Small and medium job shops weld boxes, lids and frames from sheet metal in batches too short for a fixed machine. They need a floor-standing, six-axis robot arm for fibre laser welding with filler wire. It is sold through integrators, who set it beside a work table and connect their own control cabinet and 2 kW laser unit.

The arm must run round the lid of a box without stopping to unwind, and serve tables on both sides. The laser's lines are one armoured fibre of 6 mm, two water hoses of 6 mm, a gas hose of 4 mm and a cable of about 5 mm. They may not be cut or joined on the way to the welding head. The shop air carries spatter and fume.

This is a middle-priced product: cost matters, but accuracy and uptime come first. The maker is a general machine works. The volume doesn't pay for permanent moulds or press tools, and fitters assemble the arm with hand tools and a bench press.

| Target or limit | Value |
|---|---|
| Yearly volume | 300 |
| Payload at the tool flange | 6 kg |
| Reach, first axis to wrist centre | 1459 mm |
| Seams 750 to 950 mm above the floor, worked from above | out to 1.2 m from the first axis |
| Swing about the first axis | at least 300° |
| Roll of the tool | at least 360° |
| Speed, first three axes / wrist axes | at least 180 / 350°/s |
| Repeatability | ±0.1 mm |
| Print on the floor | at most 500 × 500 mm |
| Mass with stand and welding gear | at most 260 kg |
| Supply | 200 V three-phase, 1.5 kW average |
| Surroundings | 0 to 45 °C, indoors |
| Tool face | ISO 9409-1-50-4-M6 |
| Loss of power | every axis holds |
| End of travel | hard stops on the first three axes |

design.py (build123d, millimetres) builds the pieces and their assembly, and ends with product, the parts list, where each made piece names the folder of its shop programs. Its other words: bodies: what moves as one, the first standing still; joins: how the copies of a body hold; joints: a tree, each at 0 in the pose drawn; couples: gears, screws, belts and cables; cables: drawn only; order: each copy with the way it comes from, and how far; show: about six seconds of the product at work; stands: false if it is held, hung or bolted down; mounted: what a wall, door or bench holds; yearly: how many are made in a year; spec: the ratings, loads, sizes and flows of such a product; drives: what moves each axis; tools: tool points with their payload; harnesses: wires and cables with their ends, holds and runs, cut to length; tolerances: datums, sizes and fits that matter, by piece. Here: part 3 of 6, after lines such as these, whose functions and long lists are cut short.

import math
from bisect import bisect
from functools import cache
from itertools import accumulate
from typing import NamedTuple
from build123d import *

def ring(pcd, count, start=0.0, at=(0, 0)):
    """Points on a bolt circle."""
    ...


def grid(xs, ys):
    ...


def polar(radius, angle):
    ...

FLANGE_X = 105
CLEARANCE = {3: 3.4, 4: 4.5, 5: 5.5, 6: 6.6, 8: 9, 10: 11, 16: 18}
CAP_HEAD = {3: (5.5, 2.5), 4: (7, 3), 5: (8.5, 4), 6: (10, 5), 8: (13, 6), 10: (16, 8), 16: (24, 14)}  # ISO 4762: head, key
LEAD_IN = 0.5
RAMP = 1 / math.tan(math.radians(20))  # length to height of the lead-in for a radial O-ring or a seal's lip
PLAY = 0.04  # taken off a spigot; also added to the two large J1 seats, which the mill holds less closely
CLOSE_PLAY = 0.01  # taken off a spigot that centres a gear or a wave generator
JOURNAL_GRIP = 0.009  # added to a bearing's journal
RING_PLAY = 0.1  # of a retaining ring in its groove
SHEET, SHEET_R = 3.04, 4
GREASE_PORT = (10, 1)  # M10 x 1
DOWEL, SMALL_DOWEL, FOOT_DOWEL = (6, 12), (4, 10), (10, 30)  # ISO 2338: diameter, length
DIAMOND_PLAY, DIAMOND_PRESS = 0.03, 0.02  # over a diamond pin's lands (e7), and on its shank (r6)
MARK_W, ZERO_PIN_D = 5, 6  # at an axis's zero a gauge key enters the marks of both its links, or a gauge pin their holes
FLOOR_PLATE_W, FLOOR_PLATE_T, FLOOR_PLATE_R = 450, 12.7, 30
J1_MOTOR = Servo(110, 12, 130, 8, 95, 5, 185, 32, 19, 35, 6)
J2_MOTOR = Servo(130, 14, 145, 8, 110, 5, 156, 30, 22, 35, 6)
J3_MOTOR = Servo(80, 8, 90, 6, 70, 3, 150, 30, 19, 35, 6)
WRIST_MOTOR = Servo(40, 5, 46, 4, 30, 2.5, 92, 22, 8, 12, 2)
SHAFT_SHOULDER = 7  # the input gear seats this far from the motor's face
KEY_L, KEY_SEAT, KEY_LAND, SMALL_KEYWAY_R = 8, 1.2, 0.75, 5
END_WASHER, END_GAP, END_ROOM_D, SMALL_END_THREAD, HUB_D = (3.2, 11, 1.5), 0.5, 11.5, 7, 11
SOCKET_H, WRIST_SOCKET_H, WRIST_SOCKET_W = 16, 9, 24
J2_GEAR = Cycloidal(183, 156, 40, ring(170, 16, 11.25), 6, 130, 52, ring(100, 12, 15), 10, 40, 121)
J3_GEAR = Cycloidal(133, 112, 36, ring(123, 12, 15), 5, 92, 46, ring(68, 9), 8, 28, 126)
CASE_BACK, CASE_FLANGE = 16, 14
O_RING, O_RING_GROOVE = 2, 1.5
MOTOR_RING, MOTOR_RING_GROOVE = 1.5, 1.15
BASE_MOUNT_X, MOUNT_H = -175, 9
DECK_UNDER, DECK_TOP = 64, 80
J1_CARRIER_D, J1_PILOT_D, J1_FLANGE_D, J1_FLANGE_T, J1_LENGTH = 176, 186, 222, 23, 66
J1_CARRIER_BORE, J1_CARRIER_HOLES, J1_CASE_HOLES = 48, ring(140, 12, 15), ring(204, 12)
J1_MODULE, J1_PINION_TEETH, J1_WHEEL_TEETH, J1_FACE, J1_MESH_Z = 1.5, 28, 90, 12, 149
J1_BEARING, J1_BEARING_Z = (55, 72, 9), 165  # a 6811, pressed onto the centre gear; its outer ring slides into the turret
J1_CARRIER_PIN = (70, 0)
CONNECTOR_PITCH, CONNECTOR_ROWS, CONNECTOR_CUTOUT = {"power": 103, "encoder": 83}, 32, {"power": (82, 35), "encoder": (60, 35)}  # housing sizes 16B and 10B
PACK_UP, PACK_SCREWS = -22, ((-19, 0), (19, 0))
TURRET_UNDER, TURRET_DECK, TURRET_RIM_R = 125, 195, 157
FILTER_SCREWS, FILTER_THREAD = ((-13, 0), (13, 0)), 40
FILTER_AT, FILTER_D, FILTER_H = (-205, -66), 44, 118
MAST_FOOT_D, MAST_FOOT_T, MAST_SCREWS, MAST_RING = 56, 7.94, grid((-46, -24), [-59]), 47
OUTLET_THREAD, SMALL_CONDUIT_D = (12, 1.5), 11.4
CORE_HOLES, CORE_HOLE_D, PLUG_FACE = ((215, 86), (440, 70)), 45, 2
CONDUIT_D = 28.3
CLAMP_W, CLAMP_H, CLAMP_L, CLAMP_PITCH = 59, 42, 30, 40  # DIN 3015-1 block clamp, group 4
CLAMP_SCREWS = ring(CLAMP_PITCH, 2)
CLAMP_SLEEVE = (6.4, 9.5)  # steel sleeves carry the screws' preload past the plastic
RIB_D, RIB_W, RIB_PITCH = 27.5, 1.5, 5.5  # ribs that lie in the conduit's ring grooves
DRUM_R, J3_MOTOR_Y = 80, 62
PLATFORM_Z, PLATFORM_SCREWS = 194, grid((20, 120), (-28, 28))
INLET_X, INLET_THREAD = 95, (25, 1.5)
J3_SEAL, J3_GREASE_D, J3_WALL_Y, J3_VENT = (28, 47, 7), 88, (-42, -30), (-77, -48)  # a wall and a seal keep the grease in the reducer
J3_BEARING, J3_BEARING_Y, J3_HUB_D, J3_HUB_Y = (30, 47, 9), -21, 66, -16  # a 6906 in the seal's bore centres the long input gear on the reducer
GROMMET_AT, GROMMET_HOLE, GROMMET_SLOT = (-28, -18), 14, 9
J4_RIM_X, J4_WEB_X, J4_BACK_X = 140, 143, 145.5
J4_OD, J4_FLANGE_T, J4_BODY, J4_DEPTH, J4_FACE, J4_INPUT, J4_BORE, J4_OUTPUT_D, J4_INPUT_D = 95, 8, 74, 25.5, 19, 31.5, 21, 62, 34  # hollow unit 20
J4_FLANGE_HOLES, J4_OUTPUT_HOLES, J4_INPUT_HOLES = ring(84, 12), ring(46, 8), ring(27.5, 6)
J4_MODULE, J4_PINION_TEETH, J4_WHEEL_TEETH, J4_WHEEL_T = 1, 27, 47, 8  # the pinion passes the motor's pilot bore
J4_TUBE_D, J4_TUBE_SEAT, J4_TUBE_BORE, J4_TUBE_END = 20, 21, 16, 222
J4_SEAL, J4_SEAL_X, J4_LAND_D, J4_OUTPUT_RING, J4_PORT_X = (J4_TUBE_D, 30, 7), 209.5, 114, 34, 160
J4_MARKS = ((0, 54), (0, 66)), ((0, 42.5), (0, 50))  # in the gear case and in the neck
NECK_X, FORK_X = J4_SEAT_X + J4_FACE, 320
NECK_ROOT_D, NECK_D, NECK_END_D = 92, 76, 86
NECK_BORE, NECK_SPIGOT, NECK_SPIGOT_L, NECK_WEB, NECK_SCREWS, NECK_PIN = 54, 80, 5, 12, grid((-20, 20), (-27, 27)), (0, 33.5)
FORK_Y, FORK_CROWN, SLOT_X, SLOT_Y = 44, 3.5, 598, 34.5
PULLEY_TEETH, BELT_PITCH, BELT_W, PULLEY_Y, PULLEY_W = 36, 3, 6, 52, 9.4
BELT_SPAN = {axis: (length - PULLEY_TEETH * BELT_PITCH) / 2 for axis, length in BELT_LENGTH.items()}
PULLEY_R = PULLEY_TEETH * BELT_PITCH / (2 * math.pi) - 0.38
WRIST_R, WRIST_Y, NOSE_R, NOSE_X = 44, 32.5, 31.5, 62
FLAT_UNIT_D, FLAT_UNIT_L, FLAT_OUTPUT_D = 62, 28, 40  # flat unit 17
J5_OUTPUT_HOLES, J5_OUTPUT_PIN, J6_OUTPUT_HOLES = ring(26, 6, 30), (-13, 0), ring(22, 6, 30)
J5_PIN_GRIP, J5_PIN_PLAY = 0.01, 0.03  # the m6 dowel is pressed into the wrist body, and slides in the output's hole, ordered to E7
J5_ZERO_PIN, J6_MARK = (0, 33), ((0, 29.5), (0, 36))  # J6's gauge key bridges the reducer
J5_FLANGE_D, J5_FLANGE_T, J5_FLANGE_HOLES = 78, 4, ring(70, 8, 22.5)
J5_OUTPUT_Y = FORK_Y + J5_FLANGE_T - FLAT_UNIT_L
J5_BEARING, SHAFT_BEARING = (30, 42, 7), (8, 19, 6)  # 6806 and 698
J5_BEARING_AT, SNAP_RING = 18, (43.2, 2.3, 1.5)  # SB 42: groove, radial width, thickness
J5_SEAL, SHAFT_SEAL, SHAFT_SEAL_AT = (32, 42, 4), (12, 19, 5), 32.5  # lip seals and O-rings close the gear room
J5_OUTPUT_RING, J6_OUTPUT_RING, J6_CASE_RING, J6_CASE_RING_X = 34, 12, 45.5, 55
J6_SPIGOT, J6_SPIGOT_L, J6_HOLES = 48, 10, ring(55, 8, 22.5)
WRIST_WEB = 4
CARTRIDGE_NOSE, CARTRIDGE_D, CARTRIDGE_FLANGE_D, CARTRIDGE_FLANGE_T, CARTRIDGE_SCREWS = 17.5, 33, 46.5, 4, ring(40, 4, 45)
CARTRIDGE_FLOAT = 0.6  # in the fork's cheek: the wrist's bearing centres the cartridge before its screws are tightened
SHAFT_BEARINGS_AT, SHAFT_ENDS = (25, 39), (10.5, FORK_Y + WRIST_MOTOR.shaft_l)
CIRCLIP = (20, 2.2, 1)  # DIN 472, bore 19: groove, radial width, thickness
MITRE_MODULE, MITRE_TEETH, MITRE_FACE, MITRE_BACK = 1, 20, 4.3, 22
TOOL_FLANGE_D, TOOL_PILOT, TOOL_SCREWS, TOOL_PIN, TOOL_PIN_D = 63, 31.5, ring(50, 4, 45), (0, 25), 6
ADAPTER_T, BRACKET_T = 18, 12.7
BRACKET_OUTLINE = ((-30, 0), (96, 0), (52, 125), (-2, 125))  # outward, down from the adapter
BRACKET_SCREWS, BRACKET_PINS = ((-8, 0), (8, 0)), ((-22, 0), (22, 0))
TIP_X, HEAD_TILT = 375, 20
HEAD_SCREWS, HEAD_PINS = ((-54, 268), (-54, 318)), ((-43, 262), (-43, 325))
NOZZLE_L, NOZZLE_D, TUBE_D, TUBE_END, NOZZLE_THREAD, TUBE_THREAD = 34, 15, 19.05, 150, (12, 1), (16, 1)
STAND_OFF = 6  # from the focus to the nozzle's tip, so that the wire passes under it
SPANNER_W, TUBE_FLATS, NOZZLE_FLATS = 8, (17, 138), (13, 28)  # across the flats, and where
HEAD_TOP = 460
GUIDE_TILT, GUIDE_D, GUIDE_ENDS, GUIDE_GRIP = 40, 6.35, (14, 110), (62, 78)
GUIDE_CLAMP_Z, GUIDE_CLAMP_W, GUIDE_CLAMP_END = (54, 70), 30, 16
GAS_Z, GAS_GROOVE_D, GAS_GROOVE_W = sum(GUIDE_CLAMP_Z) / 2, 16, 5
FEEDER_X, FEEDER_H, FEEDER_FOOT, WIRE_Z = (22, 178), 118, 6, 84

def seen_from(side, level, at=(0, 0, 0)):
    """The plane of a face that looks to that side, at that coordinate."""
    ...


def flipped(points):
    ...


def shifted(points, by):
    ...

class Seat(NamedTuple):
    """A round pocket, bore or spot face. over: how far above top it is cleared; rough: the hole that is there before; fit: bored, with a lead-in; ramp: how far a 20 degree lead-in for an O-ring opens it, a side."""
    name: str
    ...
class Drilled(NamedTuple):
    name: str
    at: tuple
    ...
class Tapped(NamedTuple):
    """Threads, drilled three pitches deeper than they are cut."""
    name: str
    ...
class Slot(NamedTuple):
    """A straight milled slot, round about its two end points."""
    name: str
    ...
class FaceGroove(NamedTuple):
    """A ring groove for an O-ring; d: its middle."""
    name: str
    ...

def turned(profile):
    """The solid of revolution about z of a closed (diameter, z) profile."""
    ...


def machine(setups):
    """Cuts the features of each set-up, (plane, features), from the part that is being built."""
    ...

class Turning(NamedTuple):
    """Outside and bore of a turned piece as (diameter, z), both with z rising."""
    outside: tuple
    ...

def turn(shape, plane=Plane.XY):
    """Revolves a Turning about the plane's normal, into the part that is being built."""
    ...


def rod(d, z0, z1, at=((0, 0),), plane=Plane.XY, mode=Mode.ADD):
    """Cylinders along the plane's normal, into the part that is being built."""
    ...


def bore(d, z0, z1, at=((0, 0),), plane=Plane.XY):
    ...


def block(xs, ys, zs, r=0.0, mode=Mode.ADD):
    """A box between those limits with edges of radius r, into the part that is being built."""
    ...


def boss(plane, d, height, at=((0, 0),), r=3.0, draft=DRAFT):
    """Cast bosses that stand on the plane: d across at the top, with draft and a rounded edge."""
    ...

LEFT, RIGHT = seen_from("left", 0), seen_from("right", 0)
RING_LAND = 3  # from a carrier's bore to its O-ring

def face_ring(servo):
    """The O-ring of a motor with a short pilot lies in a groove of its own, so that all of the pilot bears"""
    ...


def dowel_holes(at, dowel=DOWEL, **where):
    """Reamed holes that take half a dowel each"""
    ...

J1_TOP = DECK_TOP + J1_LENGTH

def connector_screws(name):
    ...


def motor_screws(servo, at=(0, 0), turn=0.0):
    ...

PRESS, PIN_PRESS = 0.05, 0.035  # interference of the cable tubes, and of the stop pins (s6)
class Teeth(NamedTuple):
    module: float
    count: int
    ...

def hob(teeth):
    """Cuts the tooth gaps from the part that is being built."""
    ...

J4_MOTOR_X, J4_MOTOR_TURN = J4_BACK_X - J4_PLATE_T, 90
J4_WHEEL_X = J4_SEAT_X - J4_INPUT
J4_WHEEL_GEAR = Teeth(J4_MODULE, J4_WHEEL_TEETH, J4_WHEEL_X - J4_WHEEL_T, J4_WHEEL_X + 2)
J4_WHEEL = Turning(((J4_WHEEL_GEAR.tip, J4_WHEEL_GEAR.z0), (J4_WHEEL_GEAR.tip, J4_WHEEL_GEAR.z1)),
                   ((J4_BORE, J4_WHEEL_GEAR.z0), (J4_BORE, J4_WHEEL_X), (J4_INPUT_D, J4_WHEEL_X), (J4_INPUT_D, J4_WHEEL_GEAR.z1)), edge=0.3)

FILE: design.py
J4_WHEEL_CUTS = {"face": (seen_from("bottom", J4_WHEEL_GEAR.z0), (Drilled("screw holes", J4_INPUT_HOLES, CLEARANCE[3], J4_WHEEL_T + 0.5),))}


def make_j4_gear():
    with BuildPart() as gear:
        turn(J4_WHEEL)
        hob(J4_WHEEL_GEAR)
        machine(J4_WHEEL_CUTS)
    return gear.part


J4_PINION_GEAR = Teeth(J4_MODULE, J4_PINION_TEETH, J4_WHEEL_GEAR.z0, J4_WHEEL_X)
J4_PINION_HUB, J4_PINION_X, J4_PINION_SEAT = 18, J4_MOTOR_X + WRIST_MOTOR.pilot_h + END_GAP, J4_MOTOR_X + WRIST_MOTOR.shaft_l + END_GAP
J4_PINION = Turning(((J4_PINION_HUB, J4_PINION_X), (J4_PINION_HUB, J4_PINION_GEAR.z0), (J4_PINION_GEAR.tip, J4_PINION_GEAR.z0), (J4_PINION_GEAR.tip, J4_WHEEL_X)),
                    ((WRIST_MOTOR.shaft, J4_PINION_X), (WRIST_MOTOR.shaft, J4_WHEEL_X)), edge=0.3)
J4_PINION_CUTS = {"face": (seen_from("top", J4_WHEEL_X), (Seat("end screw", END_ROOM_D, J4_WHEEL_X - J4_PINION_SEAT),))}


def small_keyway(z0, z1):
    """Broaches the keyway in the 8 mm bore of the hub that is being built."""
    block((0, SMALL_KEYWAY_R), (-WRIST_MOTOR.key / 2, WRIST_MOTOR.key / 2), (z0, z1), mode=Mode.SUBTRACT)


def make_j4_pinion():
    with BuildPart() as pinion:
        turn(J4_PINION)
        hob(J4_PINION_GEAR)
        machine(J4_PINION_CUTS)
        small_keyway(J4_PINION_X, J4_PINION_SEAT)
    return pinion.part


J4_CABLE_TUBE = Turning(((24, J4_MOTOR_X - 3), (24, J4_MOTOR_X), (J4_TUBE_SEAT + PRESS, J4_MOTOR_X), (J4_TUBE_SEAT + PRESS, J4_WEB_X),
                         (J4_TUBE_D - PLAY, J4_WEB_X + 2), (J4_TUBE_D - PLAY, J4_TUBE_END - 2), (J4_TUBE_D - 1.4, J4_TUBE_END)),
                        ((J4_TUBE_BORE, J4_MOTOR_X - 3), (J4_TUBE_BORE, J4_TUBE_END)))


def make_j4_cable_tube():
    with BuildPart() as tube:
        turn(J4_CABLE_TUBE)
    return tube.part


NECK_END, J4_SEAL_FLOOR = FORK_X + NECK_SPIGOT_L, J4_SEAL_X + J4_SEAL[2]
NECK_GROOVE = (J4_OUTPUT_RING + 2 * MOTOR_RING, NECK_X + MOTOR_RING_GROOVE)
FOREARM_NECK = Turning(((NECK_ROOT_D, NECK_X - 3), (NECK_ROOT_D, NECK_X + 12), (NECK_D, 290), (NECK_D, FORK_X - 16), (NECK_END_D, FORK_X - 5),
                        (NECK_END_D, FORK_X - 0.3), (NECK_SPIGOT - PLAY, FORK_X - 0.3), (NECK_SPIGOT - PLAY, NECK_END)),
                       ((J4_OUTPUT_D, NECK_X - 3), (J4_OUTPUT_D, NECK_X), (NECK_GROOVE[0], NECK_X), NECK_GROOVE, (J4_SEAL[1], NECK_GROOVE[1]), (J4_SEAL[1], J4_SEAL_FLOOR),
                        (27, J4_SEAL_FLOOR), (27, NECK_X + NECK_WEB), (NECK_BORE, NECK_X + NECK_WEB), (NECK_BORE, NECK_END)), edge=0.3)
FOREARM_NECK_CUTS = {
    "root": (seen_from("bottom", NECK_X), (Slot("zero mark", flipped(J4_MARKS[1]), MARK_W, 10, top=3), Drilled("output screws", J4_OUTPUT_HOLES, CLEARANCE[4], NECK_WEB + 1))),
    "fork end": (seen_from("top", NECK_END), (dowel_holes([NECK_PIN], SMALL_DOWEL), Tapped("fork screws", NECK_SCREWS, 6, 16))),
}


def make_forearm_neck():
    with BuildPart() as neck:
        turn(FOREARM_NECK)
        machine(FOREARM_NECK_CUTS)
    return neck.part


CARTRIDGE_END = FORK_Y + CARTRIDGE_FLANGE_T
CIRCLIP_AT = SHAFT_BEARINGS_AT[1] + SHAFT_BEARING[2] + RING_PLAY
CARTRIDGE_SHOULDER = J5_BEARING_AT + J5_BEARING[2] + 0.5
CARTRIDGE_TRACK, CARTRIDGE_PILOT = (CARTRIDGE_SHOULDER + RAMP, WRIST_Y + 0.5), CARTRIDGE_D - CLOSE_PLAY
CARTRIDGE_JOURNAL = J5_BEARING[0] - 0.014  # g6: the wrist is located by its reducer, and this bearing floats
CARTRIDGE_BORE = SHAFT_BEARING[1] - 0.005  # K6: with the tight journal, this leaves a C3 bearing its play
CARTRIDGE = Turning(((CARTRIDGE_JOURNAL, CARTRIDGE_NOSE), (CARTRIDGE_JOURNAL, CARTRIDGE_SHOULDER), *((J5_SEAL[0], z) for z in CARTRIDGE_TRACK), (CARTRIDGE_PILOT, SLOT_Y),
                     (CARTRIDGE_PILOT, FORK_Y), (CARTRIDGE_FLANGE_D, FORK_Y), (CARTRIDGE_FLANGE_D, CARTRIDGE_END)),
                    ((17, CARTRIDGE_NOSE), (17, SHAFT_BEARINGS_AT[0]), (CARTRIDGE_BORE, SHAFT_BEARINGS_AT[0]), (CARTRIDGE_BORE, CARTRIDGE_END)), edge=0.3)
CIRCLIP_GROOVE = (CIRCLIP[0], CIRCLIP_AT - RING_PLAY, CIRCLIP_AT + CIRCLIP[2])
CARTRIDGE_CUTS = {"flange": (seen_from("top", CARTRIDGE_END), (Drilled("screw holes", CARTRIDGE_SCREWS, 3 + CARTRIDGE_FLOAT, CARTRIDGE_FLANGE_T + 0.5),))}


@cache
def make_bearing_cartridge():
    with BuildPart() as cartridge:
        turn(CARTRIDGE)
        bore(*CIRCLIP_GROOVE)
        machine(CARTRIDGE_CUTS)
    return cartridge.part


SHAFT_COLLAR = (SHAFT_BEARINGS_AT[0] + SHAFT_BEARING[2], SHAFT_BEARINGS_AT[1])
JOURNAL, SHAFT_END_D = SHAFT_BEARING[0] + JOURNAL_GRIP, SHAFT_BEARING[0] - 0.01  # m5 under the bearings, g6 under gear and pulley
JOURNAL_ENDS = (SHAFT_BEARINGS_AT[0] + 1, SHAFT_BEARINGS_AT[1] + SHAFT_BEARING[2] - 1)
SHAFT_TRACK, SHAFT_SHOULDER_D = (SHAFT_COLLAR[0] + 1, SHAFT_COLLAR[1] - 2), 10.5
GEAR_SHAFT = Turning(((SHAFT_END_D, SHAFT_ENDS[0]), (SHAFT_END_D, JOURNAL_ENDS[0] - 1), (JOURNAL, JOURNAL_ENDS[0]), (JOURNAL, SHAFT_COLLAR[0]),
                      (SHAFT_SHOULDER_D, SHAFT_COLLAR[0]), *((SHAFT_SEAL[0], z) for z in SHAFT_TRACK), (SHAFT_SHOULDER_D, SHAFT_COLLAR[1]),
                      (JOURNAL, SHAFT_COLLAR[1]), (JOURNAL, JOURNAL_ENDS[1]), (SHAFT_END_D, JOURNAL_ENDS[1] + 1), (SHAFT_END_D, SHAFT_ENDS[1])), edge=0.3)
KEY_FROM_END = KEY_LAND + KEY_L / 2
SHAFT_KEYS = (SHAFT_ENDS[0] + KEY_FROM_END, SHAFT_ENDS[1] - KEY_FROM_END)
KEY_CENTRES = grid(((WRIST_MOTOR.key - KEY_L) / 2, (KEY_L - WRIST_MOTOR.key) / 2), [0])
KEY_SIDE = Plane((WRIST_MOTOR.shaft / 2, 0, 0), (0, 0, 1), (1, 0, 0))
GEAR_SHAFT_CUTS = {"key seats": (KEY_SIDE, tuple(Slot("key seat", shifted(KEY_CENTRES, (z, 0)), WRIST_MOTOR.key, KEY_SEAT) for z in SHAFT_KEYS))}
GEAR_SHAFT_ENDS = {side: (seen_from(side, z), (Tapped("end screw", ((0, 0),), 3, SMALL_END_THREAD),)) for side, z in zip(("bottom", "top"), SHAFT_ENDS)}


@cache
def make_gear_shaft():
    with BuildPart() as shaft:
        turn(GEAR_SHAFT)
        machine(GEAR_SHAFT_CUTS | GEAR_SHAFT_ENDS)
    return shaft.part


J6_OUTPUT_X = NOSE_X + FLAT_UNIT_L
TOOL_WEB_X = J6_OUTPUT_X + WRIST_WEB
TOOL_FLANGE = Turning(((47, J6_OUTPUT_X - 3), (47, J6_OUTPUT_X + 1), (TOOL_FLANGE_D, J6_OUTPUT_X + 1), (TOOL_FLANGE_D, FLANGE_X)))
# Its web and an O-ring close the hole in the reducer's output
TOOL_FLANGE_CUTS = {"back": (seen_from("bottom", J6_OUTPUT_X - 3), (
    Seat("output seat", FLAT_OUTPUT_D, 3, fit=True),
    Seat("output seal", J6_OUTPUT_RING + 2 * MOTOR_RING, MOTOR_RING_GROOVE, top=-3))), "face": (seen_from("top", FLANGE_X), (
    Seat("pilot", TOOL_PILOT, FLANGE_X - TOOL_WEB_X, fit=True),
    Drilled("output screws", J6_OUTPUT_HOLES, CLEARANCE[4], WRIST_WEB + 0.5, top=TOOL_WEB_X - FLANGE_X),
    Drilled("dowel hole", (TOOL_PIN,), TOOL_PIN_D, 8, reamed=True),
    Tapped("tool screws", TOOL_SCREWS, 6, 8.5))), "rim": (seen_from("top", FLANGE_X), (
    Slot("zero mark", flipped(J6_MARK), MARK_W, FLANGE_X - J6_OUTPUT_X - 0.5),))}


def make_tool_flange():
    with BuildPart() as flange:
        turn(TOOL_FLANGE)
        machine(TOOL_FLANGE_CUTS)
    return flange.part


ADAPTER_SPIGOT, ADAPTER_SCREW_SEAT = 4, 8
HEAD_ADAPTER = Turning(((TOOL_PILOT - PLAY, -ADAPTER_SPIGOT), (TOOL_PILOT - PLAY, 0), (TOOL_FLANGE_D, 0), (TOOL_FLANGE_D, ADAPTER_T)))
HEAD_ADAPTER_CUTS = {"flange side": (seen_from("bottom", 0), (
    Seat("counterbores", 11, ADAPTER_SPIGOT + ADAPTER_SCREW_SEAT, top=ADAPTER_SPIGOT, at=BRACKET_SCREWS),
    Drilled("screw holes", (*TOOL_SCREWS, *BRACKET_SCREWS), CLEARANCE[6], ADAPTER_T + 0.5),
    Drilled("bracket dowels", BRACKET_PINS, DOWEL[0], ADAPTER_T + 1.5, reamed=True),
    dowel_holes(flipped([TOOL_PIN]))))}


def make_head_adapter():
    with BuildPart() as adapter:
        turn(HEAD_ADAPTER)
        machine(HEAD_ADAPTER_CUTS)
    return adapter.part


# The head leans so that its focus lies on J6.
HEAD_ON_TOOL = Pos(0, 0, TIP_X) * Rot(0, -HEAD_TILT, 0) * Rot(180, 0, 0)
BRACKET_ON_TOOL = seen_from("right", BRACKET_T / 2, (0, 0, ADAPTER_T)).location
BRACKET_HEAD_SCREWS, BRACKET_HEAD_PINS = (tuple(tuple((BRACKET_ON_TOOL.inverse() * HEAD_ON_TOOL * Pos(x, 0, z)).position)[:2] for x, z in holes) for holes in (HEAD_SCREWS, HEAD_PINS))
HEAD_BRACKET_CUTS = {
    "face": (seen_from("top", BRACKET_T), (
        Seat("lightening holes", 22, BRACKET_T + 0.5, at=((24, 46), (17, 104))),
        dowel_holes(BRACKET_HEAD_PINS),
        Tapped("head screws", BRACKET_HEAD_SCREWS, 5, BRACKET_T + 1.6))),
    "edge": (seen_from("right", 0, (0, 0, BRACKET_T / 2)), (Tapped("adapter screws", BRACKET_SCREWS, 6, 17), dowel_holes(BRACKET_PINS))),
}


@cache
def head_bracket_outline():
    with BuildSketch() as outline:
        Polygon(*BRACKET_OUTLINE, align=None)
        fillet(outline.vertices(), 3)
    return outline.sketch


def make_head_bracket():
    with BuildPart() as bracket:
        extrude(head_bracket_outline(), BRACKET_T, (0, 0, 1))
        machine(HEAD_BRACKET_CUTS)
    return bracket.part


RELIEF = 2.5
NOZZLE_TUBE = Turning(((TUBE_D, NOZZLE_L), (TUBE_D, TUBE_END), (TUBE_THREAD[0], TUBE_END), (TUBE_THREAD[0], TUBE_END + 12)),
                      ((NOZZLE_THREAD[0] - NOZZLE_THREAD[1], NOZZLE_L), (NOZZLE_THREAD[0] - NOZZLE_THREAD[1], TUBE_END + 12)))
NOZZLE = Turning(((7, STAND_OFF), (NOZZLE_D, 22), (NOZZLE_D, NOZZLE_L), (NOZZLE_THREAD[0], NOZZLE_L), (NOZZLE_THREAD[0], NOZZLE_L + 9)),
                 ((4.8, STAND_OFF), (4.8, NOZZLE_L + 9)), edge=0.2)
NOZZLE_TAP = 11
NOZZLE_TUBE_CUTS = {"gas holes": (seen_from("front", GAS_GROOVE_D / 2, (0, 0, GAS_Z)), (Drilled("gas holes", ((0, 0),), 3, GAS_GROOVE_D + 1),))}


def spanner_flats(across, z):
    return {side: (seen_from(side, way * TUBE_D / 2, (0, 0, z)), (Slot("spanner flat", ((-12, 0), (12, 0)), SPANNER_W, (TUBE_D - across) / 2),)) for side, way in (("left", 1), ("right", -1))}


def relief(thread, z):
    """Undercuts the thread that starts at the shoulder z of the part that is being built."""
    add(turned([(thread[0] - 1.6, z), (thread[0] + 0.5, z), (thread[0] + 0.5, z + RELIEF), (thread[0] - 1.6, z + RELIEF)]), mode=Mode.SUBTRACT)


def make_nozzle_tube():
    with BuildPart() as tube:
        turn(NOZZLE_TUBE)
        relief(TUBE_THREAD, TUBE_END)
        # the groove takes the gas from the clamp to the holes, however the tube has screwed home
        low, high = GAS_Z - GAS_GROOVE_W / 2, GAS_Z + GAS_GROOVE_W / 2
        add(turned([(GAS_GROOVE_D, low), (TUBE_D + 1, low), (TUBE_D + 1, high), (GAS_GROOVE_D, high)]), mode=Mode.SUBTRACT)
        machine(NOZZLE_TUBE_CUTS | spanner_flats(*TUBE_FLATS))
        bore(NOZZLE_THREAD[0], NOZZLE_L, NOZZLE_L + NOZZLE_TAP)
    return tube.part


def make_nozzle():
    with BuildPart() as nozzle:
        turn(NOZZLE)
        relief(NOZZLE_THREAD, NOZZLE_L)
        machine(spanner_flats(*NOZZLE_FLATS))
    return nozzle.part


WIRE_GUIDE = Turning(((3.6, GUIDE_ENDS[0]), (GUIDE_D, GUIDE_ENDS[0] + 10), (GUIDE_D, GUIDE_ENDS[1])), ((2, GUIDE_ENDS[0]), (2, GUIDE_ENDS[1])), edge=0.2)


def make_wire_guide():
    with BuildPart() as guide:
        turn(WIRE_GUIDE)
    return guide.part


GUIDE_WAY = Vector(*polar(1, 90 + GUIDE_TILT))
GUIDE_SCREWS = ((0, GAS_Z), polar(sum(GUIDE_GRIP) / 2, 90 + GUIDE_TILT))
GUIDE_CLAMP_CUTS = {
    "face": (seen_from("top", GUIDE_CLAMP_W / 2), (Tapped("set screws", GUIDE_SCREWS, 4, GUIDE_CLAMP_W / 2 - 1.5),)),
    "gas port": (seen_from("front", GUIDE_CLAMP_END, (0, GAS_Z, 0)), (Tapped("gas port", ((0, 0),), 5, 8.5),)),
    "tube hole": (seen_from("left", GUIDE_CLAMP_Z[1]), (Drilled("tube hole", ((0, 0),), 19.1, 17, reamed=True),)),
    "guide hole": (Plane(GUIDE_WAY * GUIDE_GRIP[1], (0, 0, 1), GUIDE_WAY), (Drilled("guide hole", ((0, 0),), 6.4, 17, reamed=True),)),
}


@cache
def guide_clamp_outline():
    """A cranked bar: one end square to the nozzle tube, the other square to the wire guide."""
    across = Vector(-GUIDE_WAY.Y, GUIDE_WAY.X)
    knees = [((grip - z * GUIDE_WAY.Y) / GUIDE_WAY.X, z) for grip, z in zip(GUIDE_GRIP, GUIDE_CLAMP_Z)]
    tips = [tuple(GUIDE_WAY * grip + across * 9)[:2] for grip in GUIDE_GRIP]
    with BuildSketch() as outline:
        Polygon((GUIDE_CLAMP_END, GUIDE_CLAMP_Z[0]), (GUIDE_CLAMP_END, GUIDE_CLAMP_Z[1]), knees[1], tips[1], tips[0], knees[0], align=None)
        fillet([v for v in outline.vertices() if any(abs(v.X - x) < 0.01 for x, _ in knees)], 7)
    return outline.sketch


def make_guide_clamp():
    with BuildPart() as clamp:
        extrude(guide_clamp_outline(), GUIDE_CLAMP_W / 2, both=True)
        machine(GUIDE_CLAMP_CUTS)
    return clamp.part


# ======== Bought units and standard parts

def make_servo(servo):
    """AC servo with brake and absolute encoder: face on z = 0, body below, sockets toward +y."""
    half, stator = servo.frame / 2, servo.length - servo.cap
    with BuildPart() as motor:
        with BuildSketch():
            Rectangle(servo.frame, servo.frame)
            Circle(servo.pcd / 2 + servo.screw, mode=Mode.INTERSECT)
            with Locations(*motor_screws(servo)):
                Circle(CLEARANCE[servo.screw] / 2, mode=Mode.SUBTRACT)
        extrude(amount=-servo.flange)
        with BuildSketch(Plane.XY.offset(-servo.flange)) as section:
            Rectangle(servo.frame - 1, servo.frame - 1)
            across = servo.pcd - CAP_HEAD[servo.screw][0] - 1
            Rectangle(across, across, rotation=45, mode=Mode.INTERSECT)
            fillet(section.vertices(), servo.frame / 8)
        extrude(amount=servo.flange - stator)
        chamfer(motor.edges().group_by(Axis.Z)[0], servo.frame / 25)
        add(boss(seen_from("bottom", -stator), 0.72 * servo.frame, servo.cap, r=servo.frame / 12))
        rod(servo.pilot - PLAY / 2, 0, servo.pilot_h)
        for z, d in zip(socket_heights(servo), (25 if servo.frame > 100 else 19, 14)):
            if servo.large:
                rod(d, 0, half + SOCKET_H, plane=seen_from("left", 0, (0, 0, z)))
            else:
                block((-WRIST_SOCKET_W / 2, WRIST_SOCKET_W / 2), (0, half + WRIST_SOCKET_H), (z - 7, z + 7), 1)
        bore(rotor_d(servo) + 0.2, -stator, servo.pilot_h)
    return motor.part


def socket_heights(servo):
    """Of the power socket and of the encoder's."""
    return -0.45 * servo.length, 0.55 * servo.cap - servo.length


def rotor_d(servo):
    return servo.shaft + (6 if servo.large else 3)


@cache
def make_key():
    with BuildPart() as key:
        with BuildSketch():
            SlotOverall(KEY_L, WRIST_MOTOR.key)
        extrude(amount=WRIST_MOTOR.key)
    return key.part


def key_place(z):
    return KEY_SIDE.location * Pos(z, 0, -KEY_SEAT)


def keyed_end(z):
    """The key and the tapped hole in the end of the 8 mm shaft that is being built."""
    add(key_place(z - KEY_FROM_END) * make_key())
    bore(3, z - SMALL_END_THREAD, z)


def make_servo_shaft(servo):
    with BuildPart() as shaft:
        rod(rotor_d(servo), servo.cap - servo.length + 0.1, SHAFT_SHOULDER if servo.large else servo.pilot_h + END_GAP)
        rod(servo.shaft, 0, servo.shaft_l)
        chamfer(shaft.edges().sort_by(Axis.Z)[-1], LEAD_IN)
        if servo.large:
            block((0, servo.shaft / 2 + 2.5), (-servo.key / 2, servo.key / 2), (SHAFT_SHOULDER + 3, servo.shaft_l - 3))
            bore(6, servo.shaft_l - END_THREAD, servo.shaft_l)
        else:
            keyed_end(servo.shaft_l)
    return shaft.part


def o_ring_groove(d, z, depth=O_RING_GROOVE, cord=O_RING):
    low, high = z - 0.7 * cord, z + 0.7 * cord
    add(turned([(d - 2 * depth, low), (d + 1, low), (d + 1, high), (d - 2 * depth, high)]), mode=Mode.SUBTRACT)


END_THREAD, CARRIER_THREAD, PIN_HOLE = 18, 20, 7
J1_FLANGE_Z, J1_O_RING_Z = TURRET_UNDER - J1_FLANGE_T, TURRET_UNDER + 8


def make_j1_reducer_case():
    with BuildPart() as case:
        turn(Turning(((J1_PILOT_D, DECK_TOP + 8), (J1_PILOT_D, J1_FLANGE_Z), (J1_FLANGE_D, J1_FLANGE_Z), (J1_FLANGE_D, TURRET_UNDER), (J1_PILOT_D - PLAY, TURRET_UNDER), (J1_PILOT_D - PLAY, J1_TOP)),
                     ((160.2, DECK_TOP + 8), (160.2, J1_TOP))))
        bore(CLEARANCE[8], J1_FLANGE_Z, TURRET_UNDER, J1_CASE_HOLES)
        o_ring_groove(J1_PILOT_D, J1_O_RING_Z)
    return case.part


def make_j1_reducer_carrier():
    with BuildPart() as carrier:
        turn(Turning(((J1_CARRIER_D - PLAY, DECK_TOP), (J1_CARRIER_D - PLAY, DECK_TOP + 7.8), (160, DECK_TOP + 7.8), (160, J1_TOP)),
                     ((J1_CARRIER_BORE, DECK_TOP), (J1_CARRIER_BORE, J1_TOP - 26), (58.2, J1_TOP - 26), (58.2, J1_TOP))))
        bore(10, DECK_TOP, DECK_TOP + CARRIER_THREAD, J1_CARRIER_HOLES)
        bore(DOWEL[0], DECK_TOP, DECK_TOP + PIN_HOLE, [J1_CARRIER_PIN])
    return carrier.part


def make_j1_centre_gear():
    teeth, top = Teeth(J1_MODULE, J1_WHEEL_TEETH, J1_MESH_Z, J1_MESH_Z + J1_FACE), J1_BEARING_Z + J1_BEARING[2]
    with BuildPart() as gear:
        turn(Turning(((58, J1_TOP - 25.8), (58, teeth.z0), (teeth.tip, teeth.z0), (teeth.tip, teeth.z1), (60, teeth.z1), (60, J1_BEARING_Z),
                      (J1_BEARING[0] + JOURNAL_GRIP, J1_BEARING_Z), (J1_BEARING[0] + JOURNAL_GRIP, top)),
                     ((48, J1_TOP - 25.8), (48, top))))
        hob(teeth)
    return gear.part


def make_reducer_case(gear):
    """The flange seats on z = 0; the output looks up."""
    with BuildPart() as case:
        turn(Turning(((gear.pilot - PLAY, -CASE_BACK), (gear.pilot - PLAY, 0), (gear.od, 0), (gear.od, CASE_FLANGE), (gear.pilot, CASE_FLANGE), (gear.pilot, gear.front)),
                     ((gear.carrier + 0.2, -CASE_BACK), (gear.carrier + 0.2, gear.front))))
        bore(CLEARANCE[gear.case_screw], 0, CASE_FLANGE, gear.case_holes)
        o_ring_groove(gear.pilot, -CASE_BACK / 2)
    return case.part


def make_reducer_carrier(gear, pin):
    with BuildPart() as carrier:
        turn(Turning(((gear.carrier - PLAY, -CASE_BACK), (gear.carrier - PLAY, gear.face)), ((gear.bore, -CASE_BACK), (gear.bore, gear.face))))
        bore(gear.carrier_screw, gear.face - CARRIER_THREAD, gear.face, gear.carrier_holes)
        bore(DOWEL[0], gear.face - PIN_HOLE, gear.face, [pin])
    return carrier.part


def make_input_gear(servo, teeth, screw_seat, sleeve):
    """The reducer's sun gear on its keyed sleeve, from the motor's face up."""
    stem = teeth.tip - 5 * teeth.module
    with BuildPart() as gear:
        turn(Turning((*sleeve, (sleeve[-1][0], teeth.z0 - 12), (stem, teeth.z0 - 2), (stem, teeth.z0), (teeth.tip, teeth.z0), (teeth.tip, teeth.z1)),
                     ((servo.shaft, SHAFT_SHOULDER), (servo.shaft, servo.shaft_l + 1), (CLEARANCE[6], servo.shaft_l + 1), (CLEARANCE[6], screw_seat), (11, screw_seat), (11, teeth.z1)), edge=0.3))
        hob(teeth)
        block((0, servo.shaft / 2 + 2.8), (-servo.key / 2, servo.key / 2), (0, servo.shaft_l), mode=Mode.SUBTRACT)
    return gear.part


J2_SUN, J2_SUN_SEAT, J2_SUN_SLEEVE = Teeth(1.5, 23, 56, 72), 47, ((34, SHAFT_SHOULDER),)
J3_SUN, J3_SUN_SEAT, J3_COLLAR = Teeth(1.25, 19, 118, 132), 112, J3_MOTOR_Y - J3_BEARING_Y
J3_SUN_SLEEVE = ((30, SHAFT_SHOULDER), (30, J3_COLLAR - 5), (33, J3_COLLAR - 5), (33, J3_COLLAR),
                 *((J3_BEARING[0] + JOURNAL_GRIP, J3_COLLAR + z) for z in (0, J3_BEARING[2])), (J3_SEAL[0], J3_COLLAR + J3_BEARING[2] + 2))


def make_j4_reducer_housing():
    with BuildPart() as housing:
        turn(Turning(((J4_BODY, -J4_DEPTH), (J4_BODY, 0), (J4_OD, 0), (J4_OD, J4_FLANGE_T), (J4_BODY, J4_FLANGE_T), (J4_BODY, J4_FACE - 4)),
                     ((J4_INPUT_D + 0.2, -J4_DEPTH), (J4_INPUT_D + 0.2, 0), (J4_OUTPUT_D + 0.2, 0), (J4_OUTPUT_D + 0.2, J4_FACE - 4))))
        bore(CLEARANCE[3], 0, J4_FLANGE_T, J4_FLANGE_HOLES)
        o_ring_groove(J4_BODY, -CASE_BACK / 2)
    return housing.part


def make_j4_reducer_output():
    with BuildPart() as output:
        turn(Turning(((J4_OUTPUT_D, 0.2), (J4_OUTPUT_D, J4_FACE)), ((26.2, 0.2), (26.2, J4_FACE))))
        bore(4, J4_FACE - OUTPUT_THREAD, J4_FACE, J4_OUTPUT_HOLES)
    return output.part

def make_j4_reducer_input():
    with BuildPart() as shaft:
        turn(Turning(((J4_INPUT_D, -J4_INPUT), (J4_INPUT_D, 0), (26, 0), (26, J4_FACE + 1)), ((J4_BORE, -J4_INPUT), (J4_BORE, J4_FACE + 1)), edge=0.3))
        bore(3, -J4_INPUT, 6 - J4_INPUT, J4_INPUT_HOLES)
    return shaft.part


OUTPUT_THREAD = 9
FLAT_OUTPUT = Turning(((FLAT_OUTPUT_D, 0), (FLAT_OUTPUT_D, 14.8)))


def flat_unit_housing():
    """The body that both wrist reducers share: z runs from the output face into the unit."""
    turn(Turning(((FLAT_UNIT_D, 4), (FLAT_UNIT_D, FLAT_UNIT_L)), ((FLAT_OUTPUT_D + 0.2, 4), (FLAT_OUTPUT_D + 0.2, 22.2), (16.2, 22.2), (16.2, FLAT_UNIT_L))))


def make_j5_reducer_housing():
    with BuildPart() as housing:
        flat_unit_housing()
        turn(Turning(((J5_FLANGE_D, FLAT_UNIT_L - J5_FLANGE_T), (J5_FLANGE_D, FLAT_UNIT_L)), ((50, FLAT_UNIT_L - J5_FLANGE_T), (50, FLAT_UNIT_L))))
        bore(CLEARANCE[3], 0, FLAT_UNIT_L, J5_FLANGE_HOLES)
    return housing.part


def make_j6_reducer_housing():
    with BuildPart() as housing:
        flat_unit_housing()
        turn(Turning(((J6_SPIGOT, FLAT_UNIT_L - 1), (J6_SPIGOT, FLAT_UNIT_L + J6_SPIGOT_L)), ((36, FLAT_UNIT_L - 1), (36, FLAT_UNIT_L + J6_SPIGOT_L))))
        o_ring_groove(J6_SPIGOT, J6_OUTPUT_X - J6_CASE_RING_X, (J6_SPIGOT - J6_CASE_RING) / 2, MOTOR_RING)
        bore(CLEARANCE[3], 0, FLAT_UNIT_L, J6_HOLES)
    return housing.part


def make_j5_reducer_output():
    with BuildPart() as output:
        turn(FLAT_OUTPUT)
        bore(4, 0, OUTPUT_THREAD, J5_OUTPUT_HOLES)
        machine({"face": (seen_from("bottom", 0), (FaceGroove("output seal", J5_OUTPUT_RING + MOTOR_RING),))})
        bore(SMALL_DOWEL[0] + J5_PIN_PLAY, 0, SMALL_DOWEL[1] - WRIST_WEB + 0.2, [J5_OUTPUT_PIN])
    return output.part


def make_j6_reducer_output():
    with BuildPart() as output:
        turn(FLAT_OUTPUT)
        bore(4, 0, OUTPUT_THREAD, J6_OUTPUT_HOLES)
        bore(END_ROOM_D, 0, FLAT_UNIT_L)
    return output.part


HUB_SEAT = SHAFT_BEARINGS_AT[1] + SHAFT_BEARING[2]  # where the driven hubs bear, from the wrist centre
END_SEATS = (SHAFT_ENDS[0] - END_GAP, SHAFT_ENDS[1] + END_GAP)


def make_j5_wave_generator():
    shoulder, end = HUB_SEAT - J5_OUTPUT_Y, SHAFT_ENDS[1] - J5_OUTPUT_Y
    with BuildPart() as generator:
        turn(Turning(((38, 15), (38, 22), (16, 22), (16, shoulder), (WRIST_MOTOR.shaft, shoulder), (WRIST_MOTOR.shaft, end))))
        keyed_end(end)
    return generator.part


def make_j6_wave_generator():
    mouth, seat = J6_OUTPUT_X - HUB_SEAT, J6_OUTPUT_X - END_SEATS[1]
    with BuildPart() as generator:
        turn(Turning(((38, 15), (38, 22), (16, 22), (16, mouth - 4), (HUB_D, mouth - 4), (HUB_D, mouth)),
                     ((END_ROOM_D, 15), (END_ROOM_D, seat), (SHAFT_BEARING[0], seat), (SHAFT_BEARING[0], mouth)), edge=0.2))
        small_keyway(seat, mouth)
    return generator.part


@cache
def make_mitre_gear():
    """Straight mitre gear with its apex at the origin; the flanks are ruled toward the apex"""
    pitch = MITRE_MODULE * MITRE_TEETH / 2
    cone = pitch * math.sqrt(2)
    toe, root = (cone - MITRE_FACE) / cone, -1.25 * MITRE_MODULE
    spot = lambda height, across=0.0, scale=1.0: Vector(pitch + height / math.sqrt(2), across, pitch - height / math.sqrt(2)) * scale
    flank = [(h * MITRE_MODULE, w * MITRE_MODULE) for h, w in ((-1.5, 0.88), (-0.6, 0.86), (0, 0.73), (0.5, 0.54), (1, 0.3))]
    section = lambda scale: Wire.make_polygon([spot(h, way * w, scale) for way in (1, -1) for h, w in flank[::way]])
    tooth = Solid.make_loft([section(0.995), section(toe + 0.005)], ruled=True)
    rim = [(2 * p.X, p.Z) for p in (spot(root, scale=toe), spot(root), spot(-2.8))]
    with BuildPart() as gear:
        add(turned([(SHAFT_BEARING[0], rim[0][1]), *rim, (rim[-1][0], MITRE_BACK), (SHAFT_BEARING[0], MITRE_BACK)]))
        with PolarLocations(0, MITRE_TEETH):
            add(tooth)
        bore(END_ROOM_D, 0, END_SEATS[0])
        small_keyway(END_SEATS[0], MITRE_BACK)
    return gear.part


@cache
def make_pulley(hub_l, flanged):
    """Only a motor's pulley has flanges, so that the belt slides on over the other."""
    with BuildPart() as pulley:
        with BuildSketch():
            Circle(PULLEY_R)
            with PolarLocations(PULLEY_R - 0.3, PULLEY_TEETH):
                Circle(0.98, mode=Mode.SUBTRACT)
        extrude(amount=PULLEY_W)
        for z in (0, PULLEY_W - 1.2) * flanged:
            rod(2 * PULLEY_R + 4, z, z + 1.2)
        rod(HUB_D, -hub_l, 0)
        rod(HUB_D + 4, 2 - hub_l, 0)
        bore(WRIST_MOTOR.shaft, -hub_l, PULLEY_W)
        bore(END_ROOM_D, END_SEATS[1] - PULLEY_Y, PULLEY_W)
        small_keyway(-hub_l, PULLEY_W)
    return pulley.part


def make_belt(axis):
    """The belt's back without its teeth"""
    with BuildPart() as belt:
        with BuildSketch():
            with Locations((-BELT_SPAN[axis] / 2, 0)):
                SlotCenterToCenter(BELT_SPAN[axis], 2 * PULLEY_R + 2.4)
                SlotCenterToCenter(BELT_SPAN[axis], 2 * PULLEY_R, mode=Mode.SUBTRACT)
        extrude(amount=BELT_W / 2, both=True)
    return belt.part


@cache
def make_bearing_ring(size, outer, balls=False):
    """balls: the row of balls and its raceway, which hold a ring that floats in its seat"""
    d, od, width = size
    split = d + 0.32 * (od - d)
    small, large = (split + 0.5, od) if outer else (d, split)
    with BuildPart() as race:
        turn(Turning(((large, 0), (large, width)), ((small, 0), (small, width)), edge=0.2))
        if balls:
            with Locations((0, 0, width / 2)):
                Torus(split / 2 + 1, (od - d) / 8 + 0.1 * outer, mode=Mode.SUBTRACT if outer else Mode.ADD)
    return race.part


@cache
def make_oil_seal(size):
    """The lip and the open side look down, to the grease."""
    d, od, width = size
    k = min((od - d) / 10, width / 7)
    with BuildPart() as seal:
        add(turned([(od + 0.1, 0), (od + 0.1, width - k), (od - 0.6, width), (d + k, width), (d - 0.4 * k, 1.5 * k), (d + 2.5 * k, 0.5 * k), (d + 4 * k, width - 2 * k), (od - 3.5 * k, width - 2 * k), (od - 3.5 * k, 0)]))
    return seal.part


O_RINGS = {f"{axis} {seat} seal": size  # bore and cord
           for axis, pilot, carrier_bore, motor in (("J1", J1_PILOT_D, J1_CARRIER_BORE, J1_MOTOR.pilot), ("J2", J2_GEAR.pilot, J2_GEAR.bore, J2_MOTOR.pilot), ("J3", J3_GEAR.pilot, J3_GEAR.bore, face_ring(J3_MOTOR)))
           for seat, size in (("case", (pilot - 2 * O_RING_GROOVE, O_RING)), ("carrier", (carrier_bore + 2 * RING_LAND, O_RING)), ("motor", (motor, MOTOR_RING)))}
O_RINGS["J4 case seal"] = (J4_BODY - 2 * O_RING_GROOVE, O_RING)
O_RINGS |= {f"{seat} seal": (d, MOTOR_RING) for seat, d in (("J4 flange", J4_LAND_D), ("J4 motor", face_ring(WRIST_MOTOR)), ("J4 output", J4_OUTPUT_RING), ("J5 output", J5_OUTPUT_RING),
                                                            ("J6 case", J6_CASE_RING), ("J6 output", J6_OUTPUT_RING), ("Mast", MAST_RING))}


def make_o_ring(name):
    d, cord = O_RINGS[name]
    with BuildPart() as o_ring:
        Torus((d + cord) / 2, cord / 2)
    return o_ring.part


@cache
def make_circlip(size):
    d, width, t = size
    with BuildPart() as clip:
        with BuildSketch():
            Circle(d / 2)
            Circle(d / 2 - width, mode=Mode.SUBTRACT)
            with Locations((d / 2, 0)):
                Rectangle(8, d / 4, mode=Mode.SUBTRACT)
        extrude(amount=t)
    return clip.part


def hex_socket(across_flats, z, depth):
    corners = ring(across_flats / math.cos(math.pi / 6), 6)
    extrude(Face(Wire.make_polygon([(x, y, z) for x, y in corners])), depth, (0, 0, -1), mode=Mode.SUBTRACT)


@cache
def make_cap_screw(d, length):
    head, key = CAP_HEAD[d]
    with BuildPart() as screw:
        add(turned([(0, -length), (0.8 * d, -length), (d, 0.1 * d - length), (d, 0), (head, 0), (head, 0.9 * d), (0.9 * head, d), (0, d)]))
        hex_socket(key, d, 0.55 * d)
    return screw.part


@cache
def make_set_screw(d, length):
    with BuildPart() as screw:
        add(turned([(0, -length), (0.76 * d, -length), (d, 0.12 * d - length), (d, 0), (0, 0)]))
        hex_socket(d / 2, 0, d / 2)
    return screw.part


@cache
def make_washer(d, od, t):
    with BuildPart() as washer:
        rod(od, 0, t)
        bore(d, 0, t)
    return washer.part


@cache
def make_dowel(size):
    d, length = size
    with BuildPart() as dowel:
        turn(Turning(((d, 0), (d, length)), edge=d / 10))
    return dowel.part


@cache
def make_diamond_pin(size):
    """A dowel whose upper half bears on two lands only: beside a spigot or a round dowel it clocks, and leaves their distance free"""
    d, length = size
    with BuildPart() as pin:
        turn(Turning(((d + DIAMOND_PRESS, 0), (d + DIAMOND_PRESS, length / 2), (d - DIAMOND_PLAY, length / 2), (d - DIAMOND_PLAY, length)), edge=d / 10))
        with BuildSketch(Plane.XY.offset(length / 2)):
            Circle(d)
            Polygon((0.4 * d, 0), (0, 0.6 * d), (-0.4 * d, 0), (0, -0.6 * d), align=None, mode=Mode.SUBTRACT)
        extrude(amount=length / 2, mode=Mode.SUBTRACT)
    return pin.part


@cache
def make_lock_nut():
    with BuildPart() as nut:
        with BuildSketch():
            RegularPolygon(5, 6, major_radius=False)
        extrude(amount=5.2)
        add(turned([(0, 5.2), (9.4, 5.2), (8, 7), (0, 7)]))
        bore(6, 0, 7)
    return nut.part


@cache
def make_floor_anchor():
    """What stands above the floor: stud, washer and nut."""
    with BuildPart() as anchor:
        rod(16, -FLOOR_PLATE_T, 22)
        rod(34, 0, 3)
        with BuildSketch(Plane.XY.offset(3)):
            RegularPolygon(12, 6, major_radius=False)
        extrude(amount=13)
    return anchor.part


@cache
def make_grease_plug():
    with BuildPart() as plug:
        turn(Turning(((GREASE_PORT[0], -8), (GREASE_PORT[0], 0), (14, 0), (14, 3))))
        hex_socket(5, 3, 5)
    return plug.part


FLUSH_PLUG_L, SLEEVE_GRIP = 8, 0.4


@cache
def make_flush_plug(d):
    """Its taper thread is drawn straight"""
    with BuildPart() as plug:
        turn(Turning(((d, -FLUSH_PLUG_L), (d, 0))))
        hex_socket(d / 2, 0, 4)
    return plug.part


@cache
def make_stop_sleeve(stop):
    with BuildPart() as sleeve:
        turn(Turning(((stop.sleeve, 0), (stop.sleeve, stop.out)), ((stop.pin - SLEEVE_GRIP, 0), (stop.pin - SLEEVE_GRIP, stop.out))))
    return sleeve.part


@cache
def make_core_plug():
    with BuildPart() as plug:
        turn(Turning(((CORE_HOLE_D + 0.09, 0), (CORE_HOLE_D + 0.09, 8)), edge=0.8))
        bore(CORE_HOLE_D - 3, 0, 6.5)
    return plug.part


@cache
def make_conduit_clamp():
    """A block clamp with the conduit along y; its two halves are drawn as one"""
    with BuildPart() as clamp:
        with BuildSketch():
            RectangleRounded(CLAMP_W, CLAMP_L, 5)
        extrude(amount=CLAMP_H)
        along = seen_from("left", 0, (0, 0, CLAMP_H / 2))
        bore(RIB_D, -CLAMP_L, CLAMP_L, plane=along)
        for k in range(-3, 3):
            bore(CONDUIT_D, k * RIB_PITCH + RIB_W / 2, (k + 1) * RIB_PITCH - RIB_W / 2, plane=along)
        bore(CLAMP_SLEEVE[1], 0, CLAMP_H, CLAMP_SCREWS)
    return clamp.part


EYE_BORE, EYE_SECTION, EYE_FOOT, EYE_AT = 38, 16, 10, (0, 18, 36)
EYE_WASHER = (6.4, 12, 1.6)  # ISO 7089


def make_conduit_eye():
    """A smooth ring on a foot, in which the conduit slides and turns."""
    with BuildPart() as eye:
        block((-CLAMP_W / 2, CLAMP_W / 2), (-CLAMP_L / 2, CLAMP_L + 2), (0, EYE_FOOT), 2)
        with Locations(Plane(EYE_AT, z_dir=(0, 1, 0), x_dir=(0, 0, 1))):
            Torus((EYE_BORE + EYE_SECTION) / 2, EYE_SECTION / 2)
        bore(CLAMP_SLEEVE[1], 0, EYE_FOOT, CLAMP_SCREWS)
    return eye.part


class Fitting(NamedTuple):
    conduit: float
    thread: tuple
    thread_l: float
    flats: float
    length: float
    bore: float


ARM_FITTING, SMALL_FITTING = Fitting(CONDUIT_D, INLET_THREAD, 11, 34, 30, 19), Fitting(SMALL_CONDUIT_D, OUTLET_THREAD, 8, 16, 20, 8)


@cache
def make_conduit_fitting(size):
    with BuildPart() as fitting:
        with BuildSketch():
            RegularPolygon(size.flats / 2, 6, major_radius=False)
        extrude(amount=7)
        turn(Turning(((size.thread[0], -size.thread_l), (size.thread[0], 7), (size.flats + 2, 7), (size.flats + 2, size.length)), edge=1))
        bore(size.bore, -size.thread_l, 4)
        bore(size.conduit, 4, size.length)
    return fitting.part


def make_grommet():
    with BuildPart() as grommet:
        turn(Turning(((GROMMET_HOLE + 2, -2), (GROMMET_HOLE + 2, 0), (GROMMET_HOLE, 0), (GROMMET_HOLE, SHEET), (GROMMET_HOLE + 2, SHEET), (GROMMET_HOLE + 2, SHEET + 2)), ((9, -2), (9, SHEET + 2))))
    return grommet.part


@cache
def make_tie_mount():
    with BuildPart() as mount:
        block((-8, 8), (-6, 6), (0, MOUNT_H), 1)
        block((-3, 3), (-6, 6), (MOUNT_H - 3, MOUNT_H - 1.5), mode=Mode.SUBTRACT)
        bore(4, 0, 5)
    return mount.part


CONNECTOR_FLANGE, CONNECTOR_INSERT, CONNECTOR_H, CONNECTOR_WELL = 4, 14, 28, 1


def make_connector(name):
    """Bulkhead housing with its insert, and the latch lever toward +y."""
    half = CONNECTOR_PITCH[name] / 2
    with BuildPart() as connector:
        block((-half - 5, half + 5), (-21.5, 21.5), (0, CONNECTOR_FLANGE), 1)
        block((5.5 - half, half - 5.5), (-20, 20), (2, CONNECTOR_H), 1.5)
        block((12.5 - half, half - 12.5), (-17, 17), (-CONNECTOR_INSERT, 1), 2)
        block((4 - half, half - 4), (0, 26), (22, 27), 1)
        block((9.5 - half, half - 9.5), (-17, 17), (CONNECTOR_H - CONNECTOR_WELL, CONNECTOR_H), mode=Mode.SUBTRACT)
        bore(CLEARANCE[4], 0, CONNECTOR_FLANGE, connector_screws(name))
    return connector.part


PACK_EAR, PACK_H = 3, 19


def make_battery_pack():
    with BuildPart() as pack:
        block((-23, 23), (-6, 6), (0, PACK_EAR))
        block((-15, 15), (-9, 9), (0, PACK_H), 3)
        bore(CLEARANCE[3], 0, PACK_EAR, PACK_SCREWS)
    return pack.part


FILTER_PORTS, FILTER_PORT_R = {"in": 20, "out": 76}, FILTER_D / 2 + 12


def make_gas_filter():
    with BuildPart() as bowl:
        turn(Turning(((FILTER_D, 0), (FILTER_D, 34), (FILTER_THREAD, 38), (FILTER_THREAD, FILTER_H - 12)), edge=1.5))
        bore(4, 0, 9, FILTER_SCREWS)
        for z in FILTER_PORTS.values():
            rod(14, 0, FILTER_PORT_R, plane=seen_from("back", 0, (0, 0, z)))
    return bowl.part


def make_gas_filter_cap():
    with BuildPart() as cap:
        add(boss(Plane.XY.offset(FILTER_H - 22), FILTER_D + 2, 22, r=9))
        bore(FILTER_THREAD, FILTER_H - 22, FILTER_H - 11)
    return cap.part


def make_wire_feeder():
    with BuildPart() as feeder:
        block((10, 132), (-38, 38), (0, FEEDER_FOOT), 1)
        block(FEEDER_X, (-19, 12), (2, FEEDER_H), 6)
        # four drive rolls and their pressure arms
        rod(36, 12, 22, grid((66, 134), (-WIRE_Z - 19, 19 - WIRE_Z)), LEFT)
        block((FEEDER_X[0] + 8, FEEDER_X[1] - 8), (-12, 20), (FEEDER_H - 6, FEEDER_H + 6), 3)
        rod(14, FEEDER_X[0] - 16, FEEDER_X[1] + 16, plane=seen_from("front", 0, (0, 0, WIRE_Z)))
        bore(CLEARANCE[6], 0, FEEDER_FOOT, PLATFORM_SCREWS)
        bore(CLEARANCE[5], -12, 19, FEEDER_MOTOR_SCREWS, RIGHT)
        bore(6, FEEDER_H - 8, FEEDER_H + 6, FEEDER_KNOBS)
        bore(10, -12, 0, plane=FEEDER_INLET)
    return feeder.part


def make_liner_coupling():
    with BuildPart() as coupling:
        turn(Turning(((10, -10), (10, 0), (19, 0), (19, 26), (15, 30), (15, COUPLING_L)), ((4, -10), (4, COUPLING_L))))
    return coupling.part


COUPLING_L, FEEDER_INLET = 70, seen_from("back", FEEDER_X[0] - 16, (0, 0, WIRE_Z))
FEEDER_MOTOR_AT, FEEDER_MOTOR_END = (70, 40), 88
FEEDER_SOCKET = seen_from("back", FEEDER_MOTOR_AT[0] - 44, (0, -45, FEEDER_MOTOR_AT[1]))  # M12
FEEDER_MOTOR_SCREWS, FEEDER_KNOBS = ring(48, 2, 0, FEEDER_MOTOR_AT), ((FEEDER_X[0] + 20, 0), (FEEDER_X[1] - 20, 0))


def make_feeder_motor():
    with BuildPart() as motor:
        add(boss(seen_from("right", -19), 64, FEEDER_MOTOR_END - 19, [FEEDER_MOTOR_AT], r=6, draft=1))
        rod(12, -15, 0, plane=FEEDER_SOCKET)
        bore(5, 19, 31, FEEDER_MOTOR_SCREWS, RIGHT)
    return motor.part


@cache
def make_feeder_knob():
    with BuildPart() as knob:
        turn(Turning(((6, -10), (6, 0), (10, 0), (10, 6), (15, 6), (15, 38)), edge=1))
    return knob.part


HEAD_HALF, HEAD_LUG, HEAD_BODY, HEAD_COLLIMATOR = 24, 8, (215, 300), 340
OPTICS_THREAD, COLLIMATOR_SCREWS, WOBBLE_SCREWS, WOBBLE_SCREW_SEAT = 30, ring(48, 4, 45), ((0, 244), (0, 280)), 40


def make_laser_head():
    """From the focus up; x points away from J6."""
    with BuildPart() as head:
        block((-HEAD_HALF, HEAD_HALF), (-HEAD_HALF, HEAD_HALF), HEAD_BODY, 3)
        block((-66, -HEAD_HALF - 0.5), (BRACKET_T / 2, BRACKET_T / 2 + HEAD_LUG), (254, 332), 1)
        block((-30, -20), (BRACKET_T / 2, BRACKET_T / 2 + HEAD_LUG), (254, HEAD_BODY[1] - 4))
        # drawer of the protective window
        block((-16, 16), (20, HEAD_HALF + 4), (222, 236), 1.5)
        bore(CLEARANCE[5], 0, 20, flipped(HEAD_SCREWS), LEFT)
        bore(DOWEL[0], 0, 20, flipped(HEAD_PINS), LEFT)
        bore(OPTICS_THREAD, HEAD_BODY[0], HEAD_BODY[0] + 10)
        bore(4, HEAD_BODY[1] - 12, HEAD_BODY[1], COLLIMATOR_SCREWS)
        bore(4, HEAD_HALF - 12, HEAD_HALF, WOBBLE_SCREWS, Plane.YZ)
    return head.part


def make_lens_barrel():
    with BuildPart() as barrel:
        turn(Turning(((24, TUBE_END), (42, TUBE_END + 24), (42, HEAD_BODY[0] - 12), (36, HEAD_BODY[0] - 10), (36, HEAD_BODY[0]), (OPTICS_THREAD, HEAD_BODY[0]), (OPTICS_THREAD, HEAD_BODY[0] + 8)),
                     ((TUBE_THREAD[0], TUBE_END), (TUBE_THREAD[0], HEAD_BODY[0] + 8))))
    return barrel.part


def make_collimator():
    with BuildPart() as collimator:
        block((-HEAD_HALF, HEAD_HALF), (-HEAD_HALF, HEAD_HALF), (HEAD_BODY[1], HEAD_COLLIMATOR), 3)
        bore(OPTICS_THREAD, HEAD_COLLIMATOR - 10, HEAD_COLLIMATOR)
        bore(CLEARANCE[4], HEAD_BODY[1], HEAD_COLLIMATOR, COLLIMATOR_SCREWS)
    return collimator.part


def make_wobble_drive():
    with BuildPart() as drive:
        block((HEAD_HALF, HEAD_HALF + 46), (-22, 34), (212, 338), 6)
        bore(CLEARANCE[4], 0, 99, WOBBLE_SCREWS, Plane.YZ)
        bore(8, HEAD_HALF + WOBBLE_SCREW_SEAT, 99, WOBBLE_SCREWS, Plane.YZ)
    return drive.part


GAS_FITTING_L, UNION_L, UNION_GRIP, UNION_BITE = 17, 32, 14, 0.09  # the bite is that of a slit collet's teeth, drawn as a plain bore


def make_gas_fitting():
    with BuildPart() as fitting:
        turn(Turning(((5, -5), (5, 0), (10, 0), (10, GAS_FITTING_L)), ((2.5, -5), (2.5, 3), (6, 3), (6, GAS_FITTING_L)), edge=0.3))
        hex_socket(2.6, 3, 3)
    return fitting.part


def make_liner_union():
    with BuildPart() as union:
        turn(Turning(((12, 0), (12, UNION_L)), ((GUIDE_D - UNION_BITE, 0), (GUIDE_D - UNION_BITE, UNION_GRIP), (3, UNION_GRIP), (3, UNION_L - UNION_GRIP), (6, UNION_L - UNION_GRIP), (6, UNION_L)), edge=0.3))
    return union.part


FIBRE_MOUTH, CUFF_L = 378, 20
CUFF_SCREWS, CUFF_EAR = grid((-20, 20), [HEAD_TOP - CUFF_L / 2]), 7
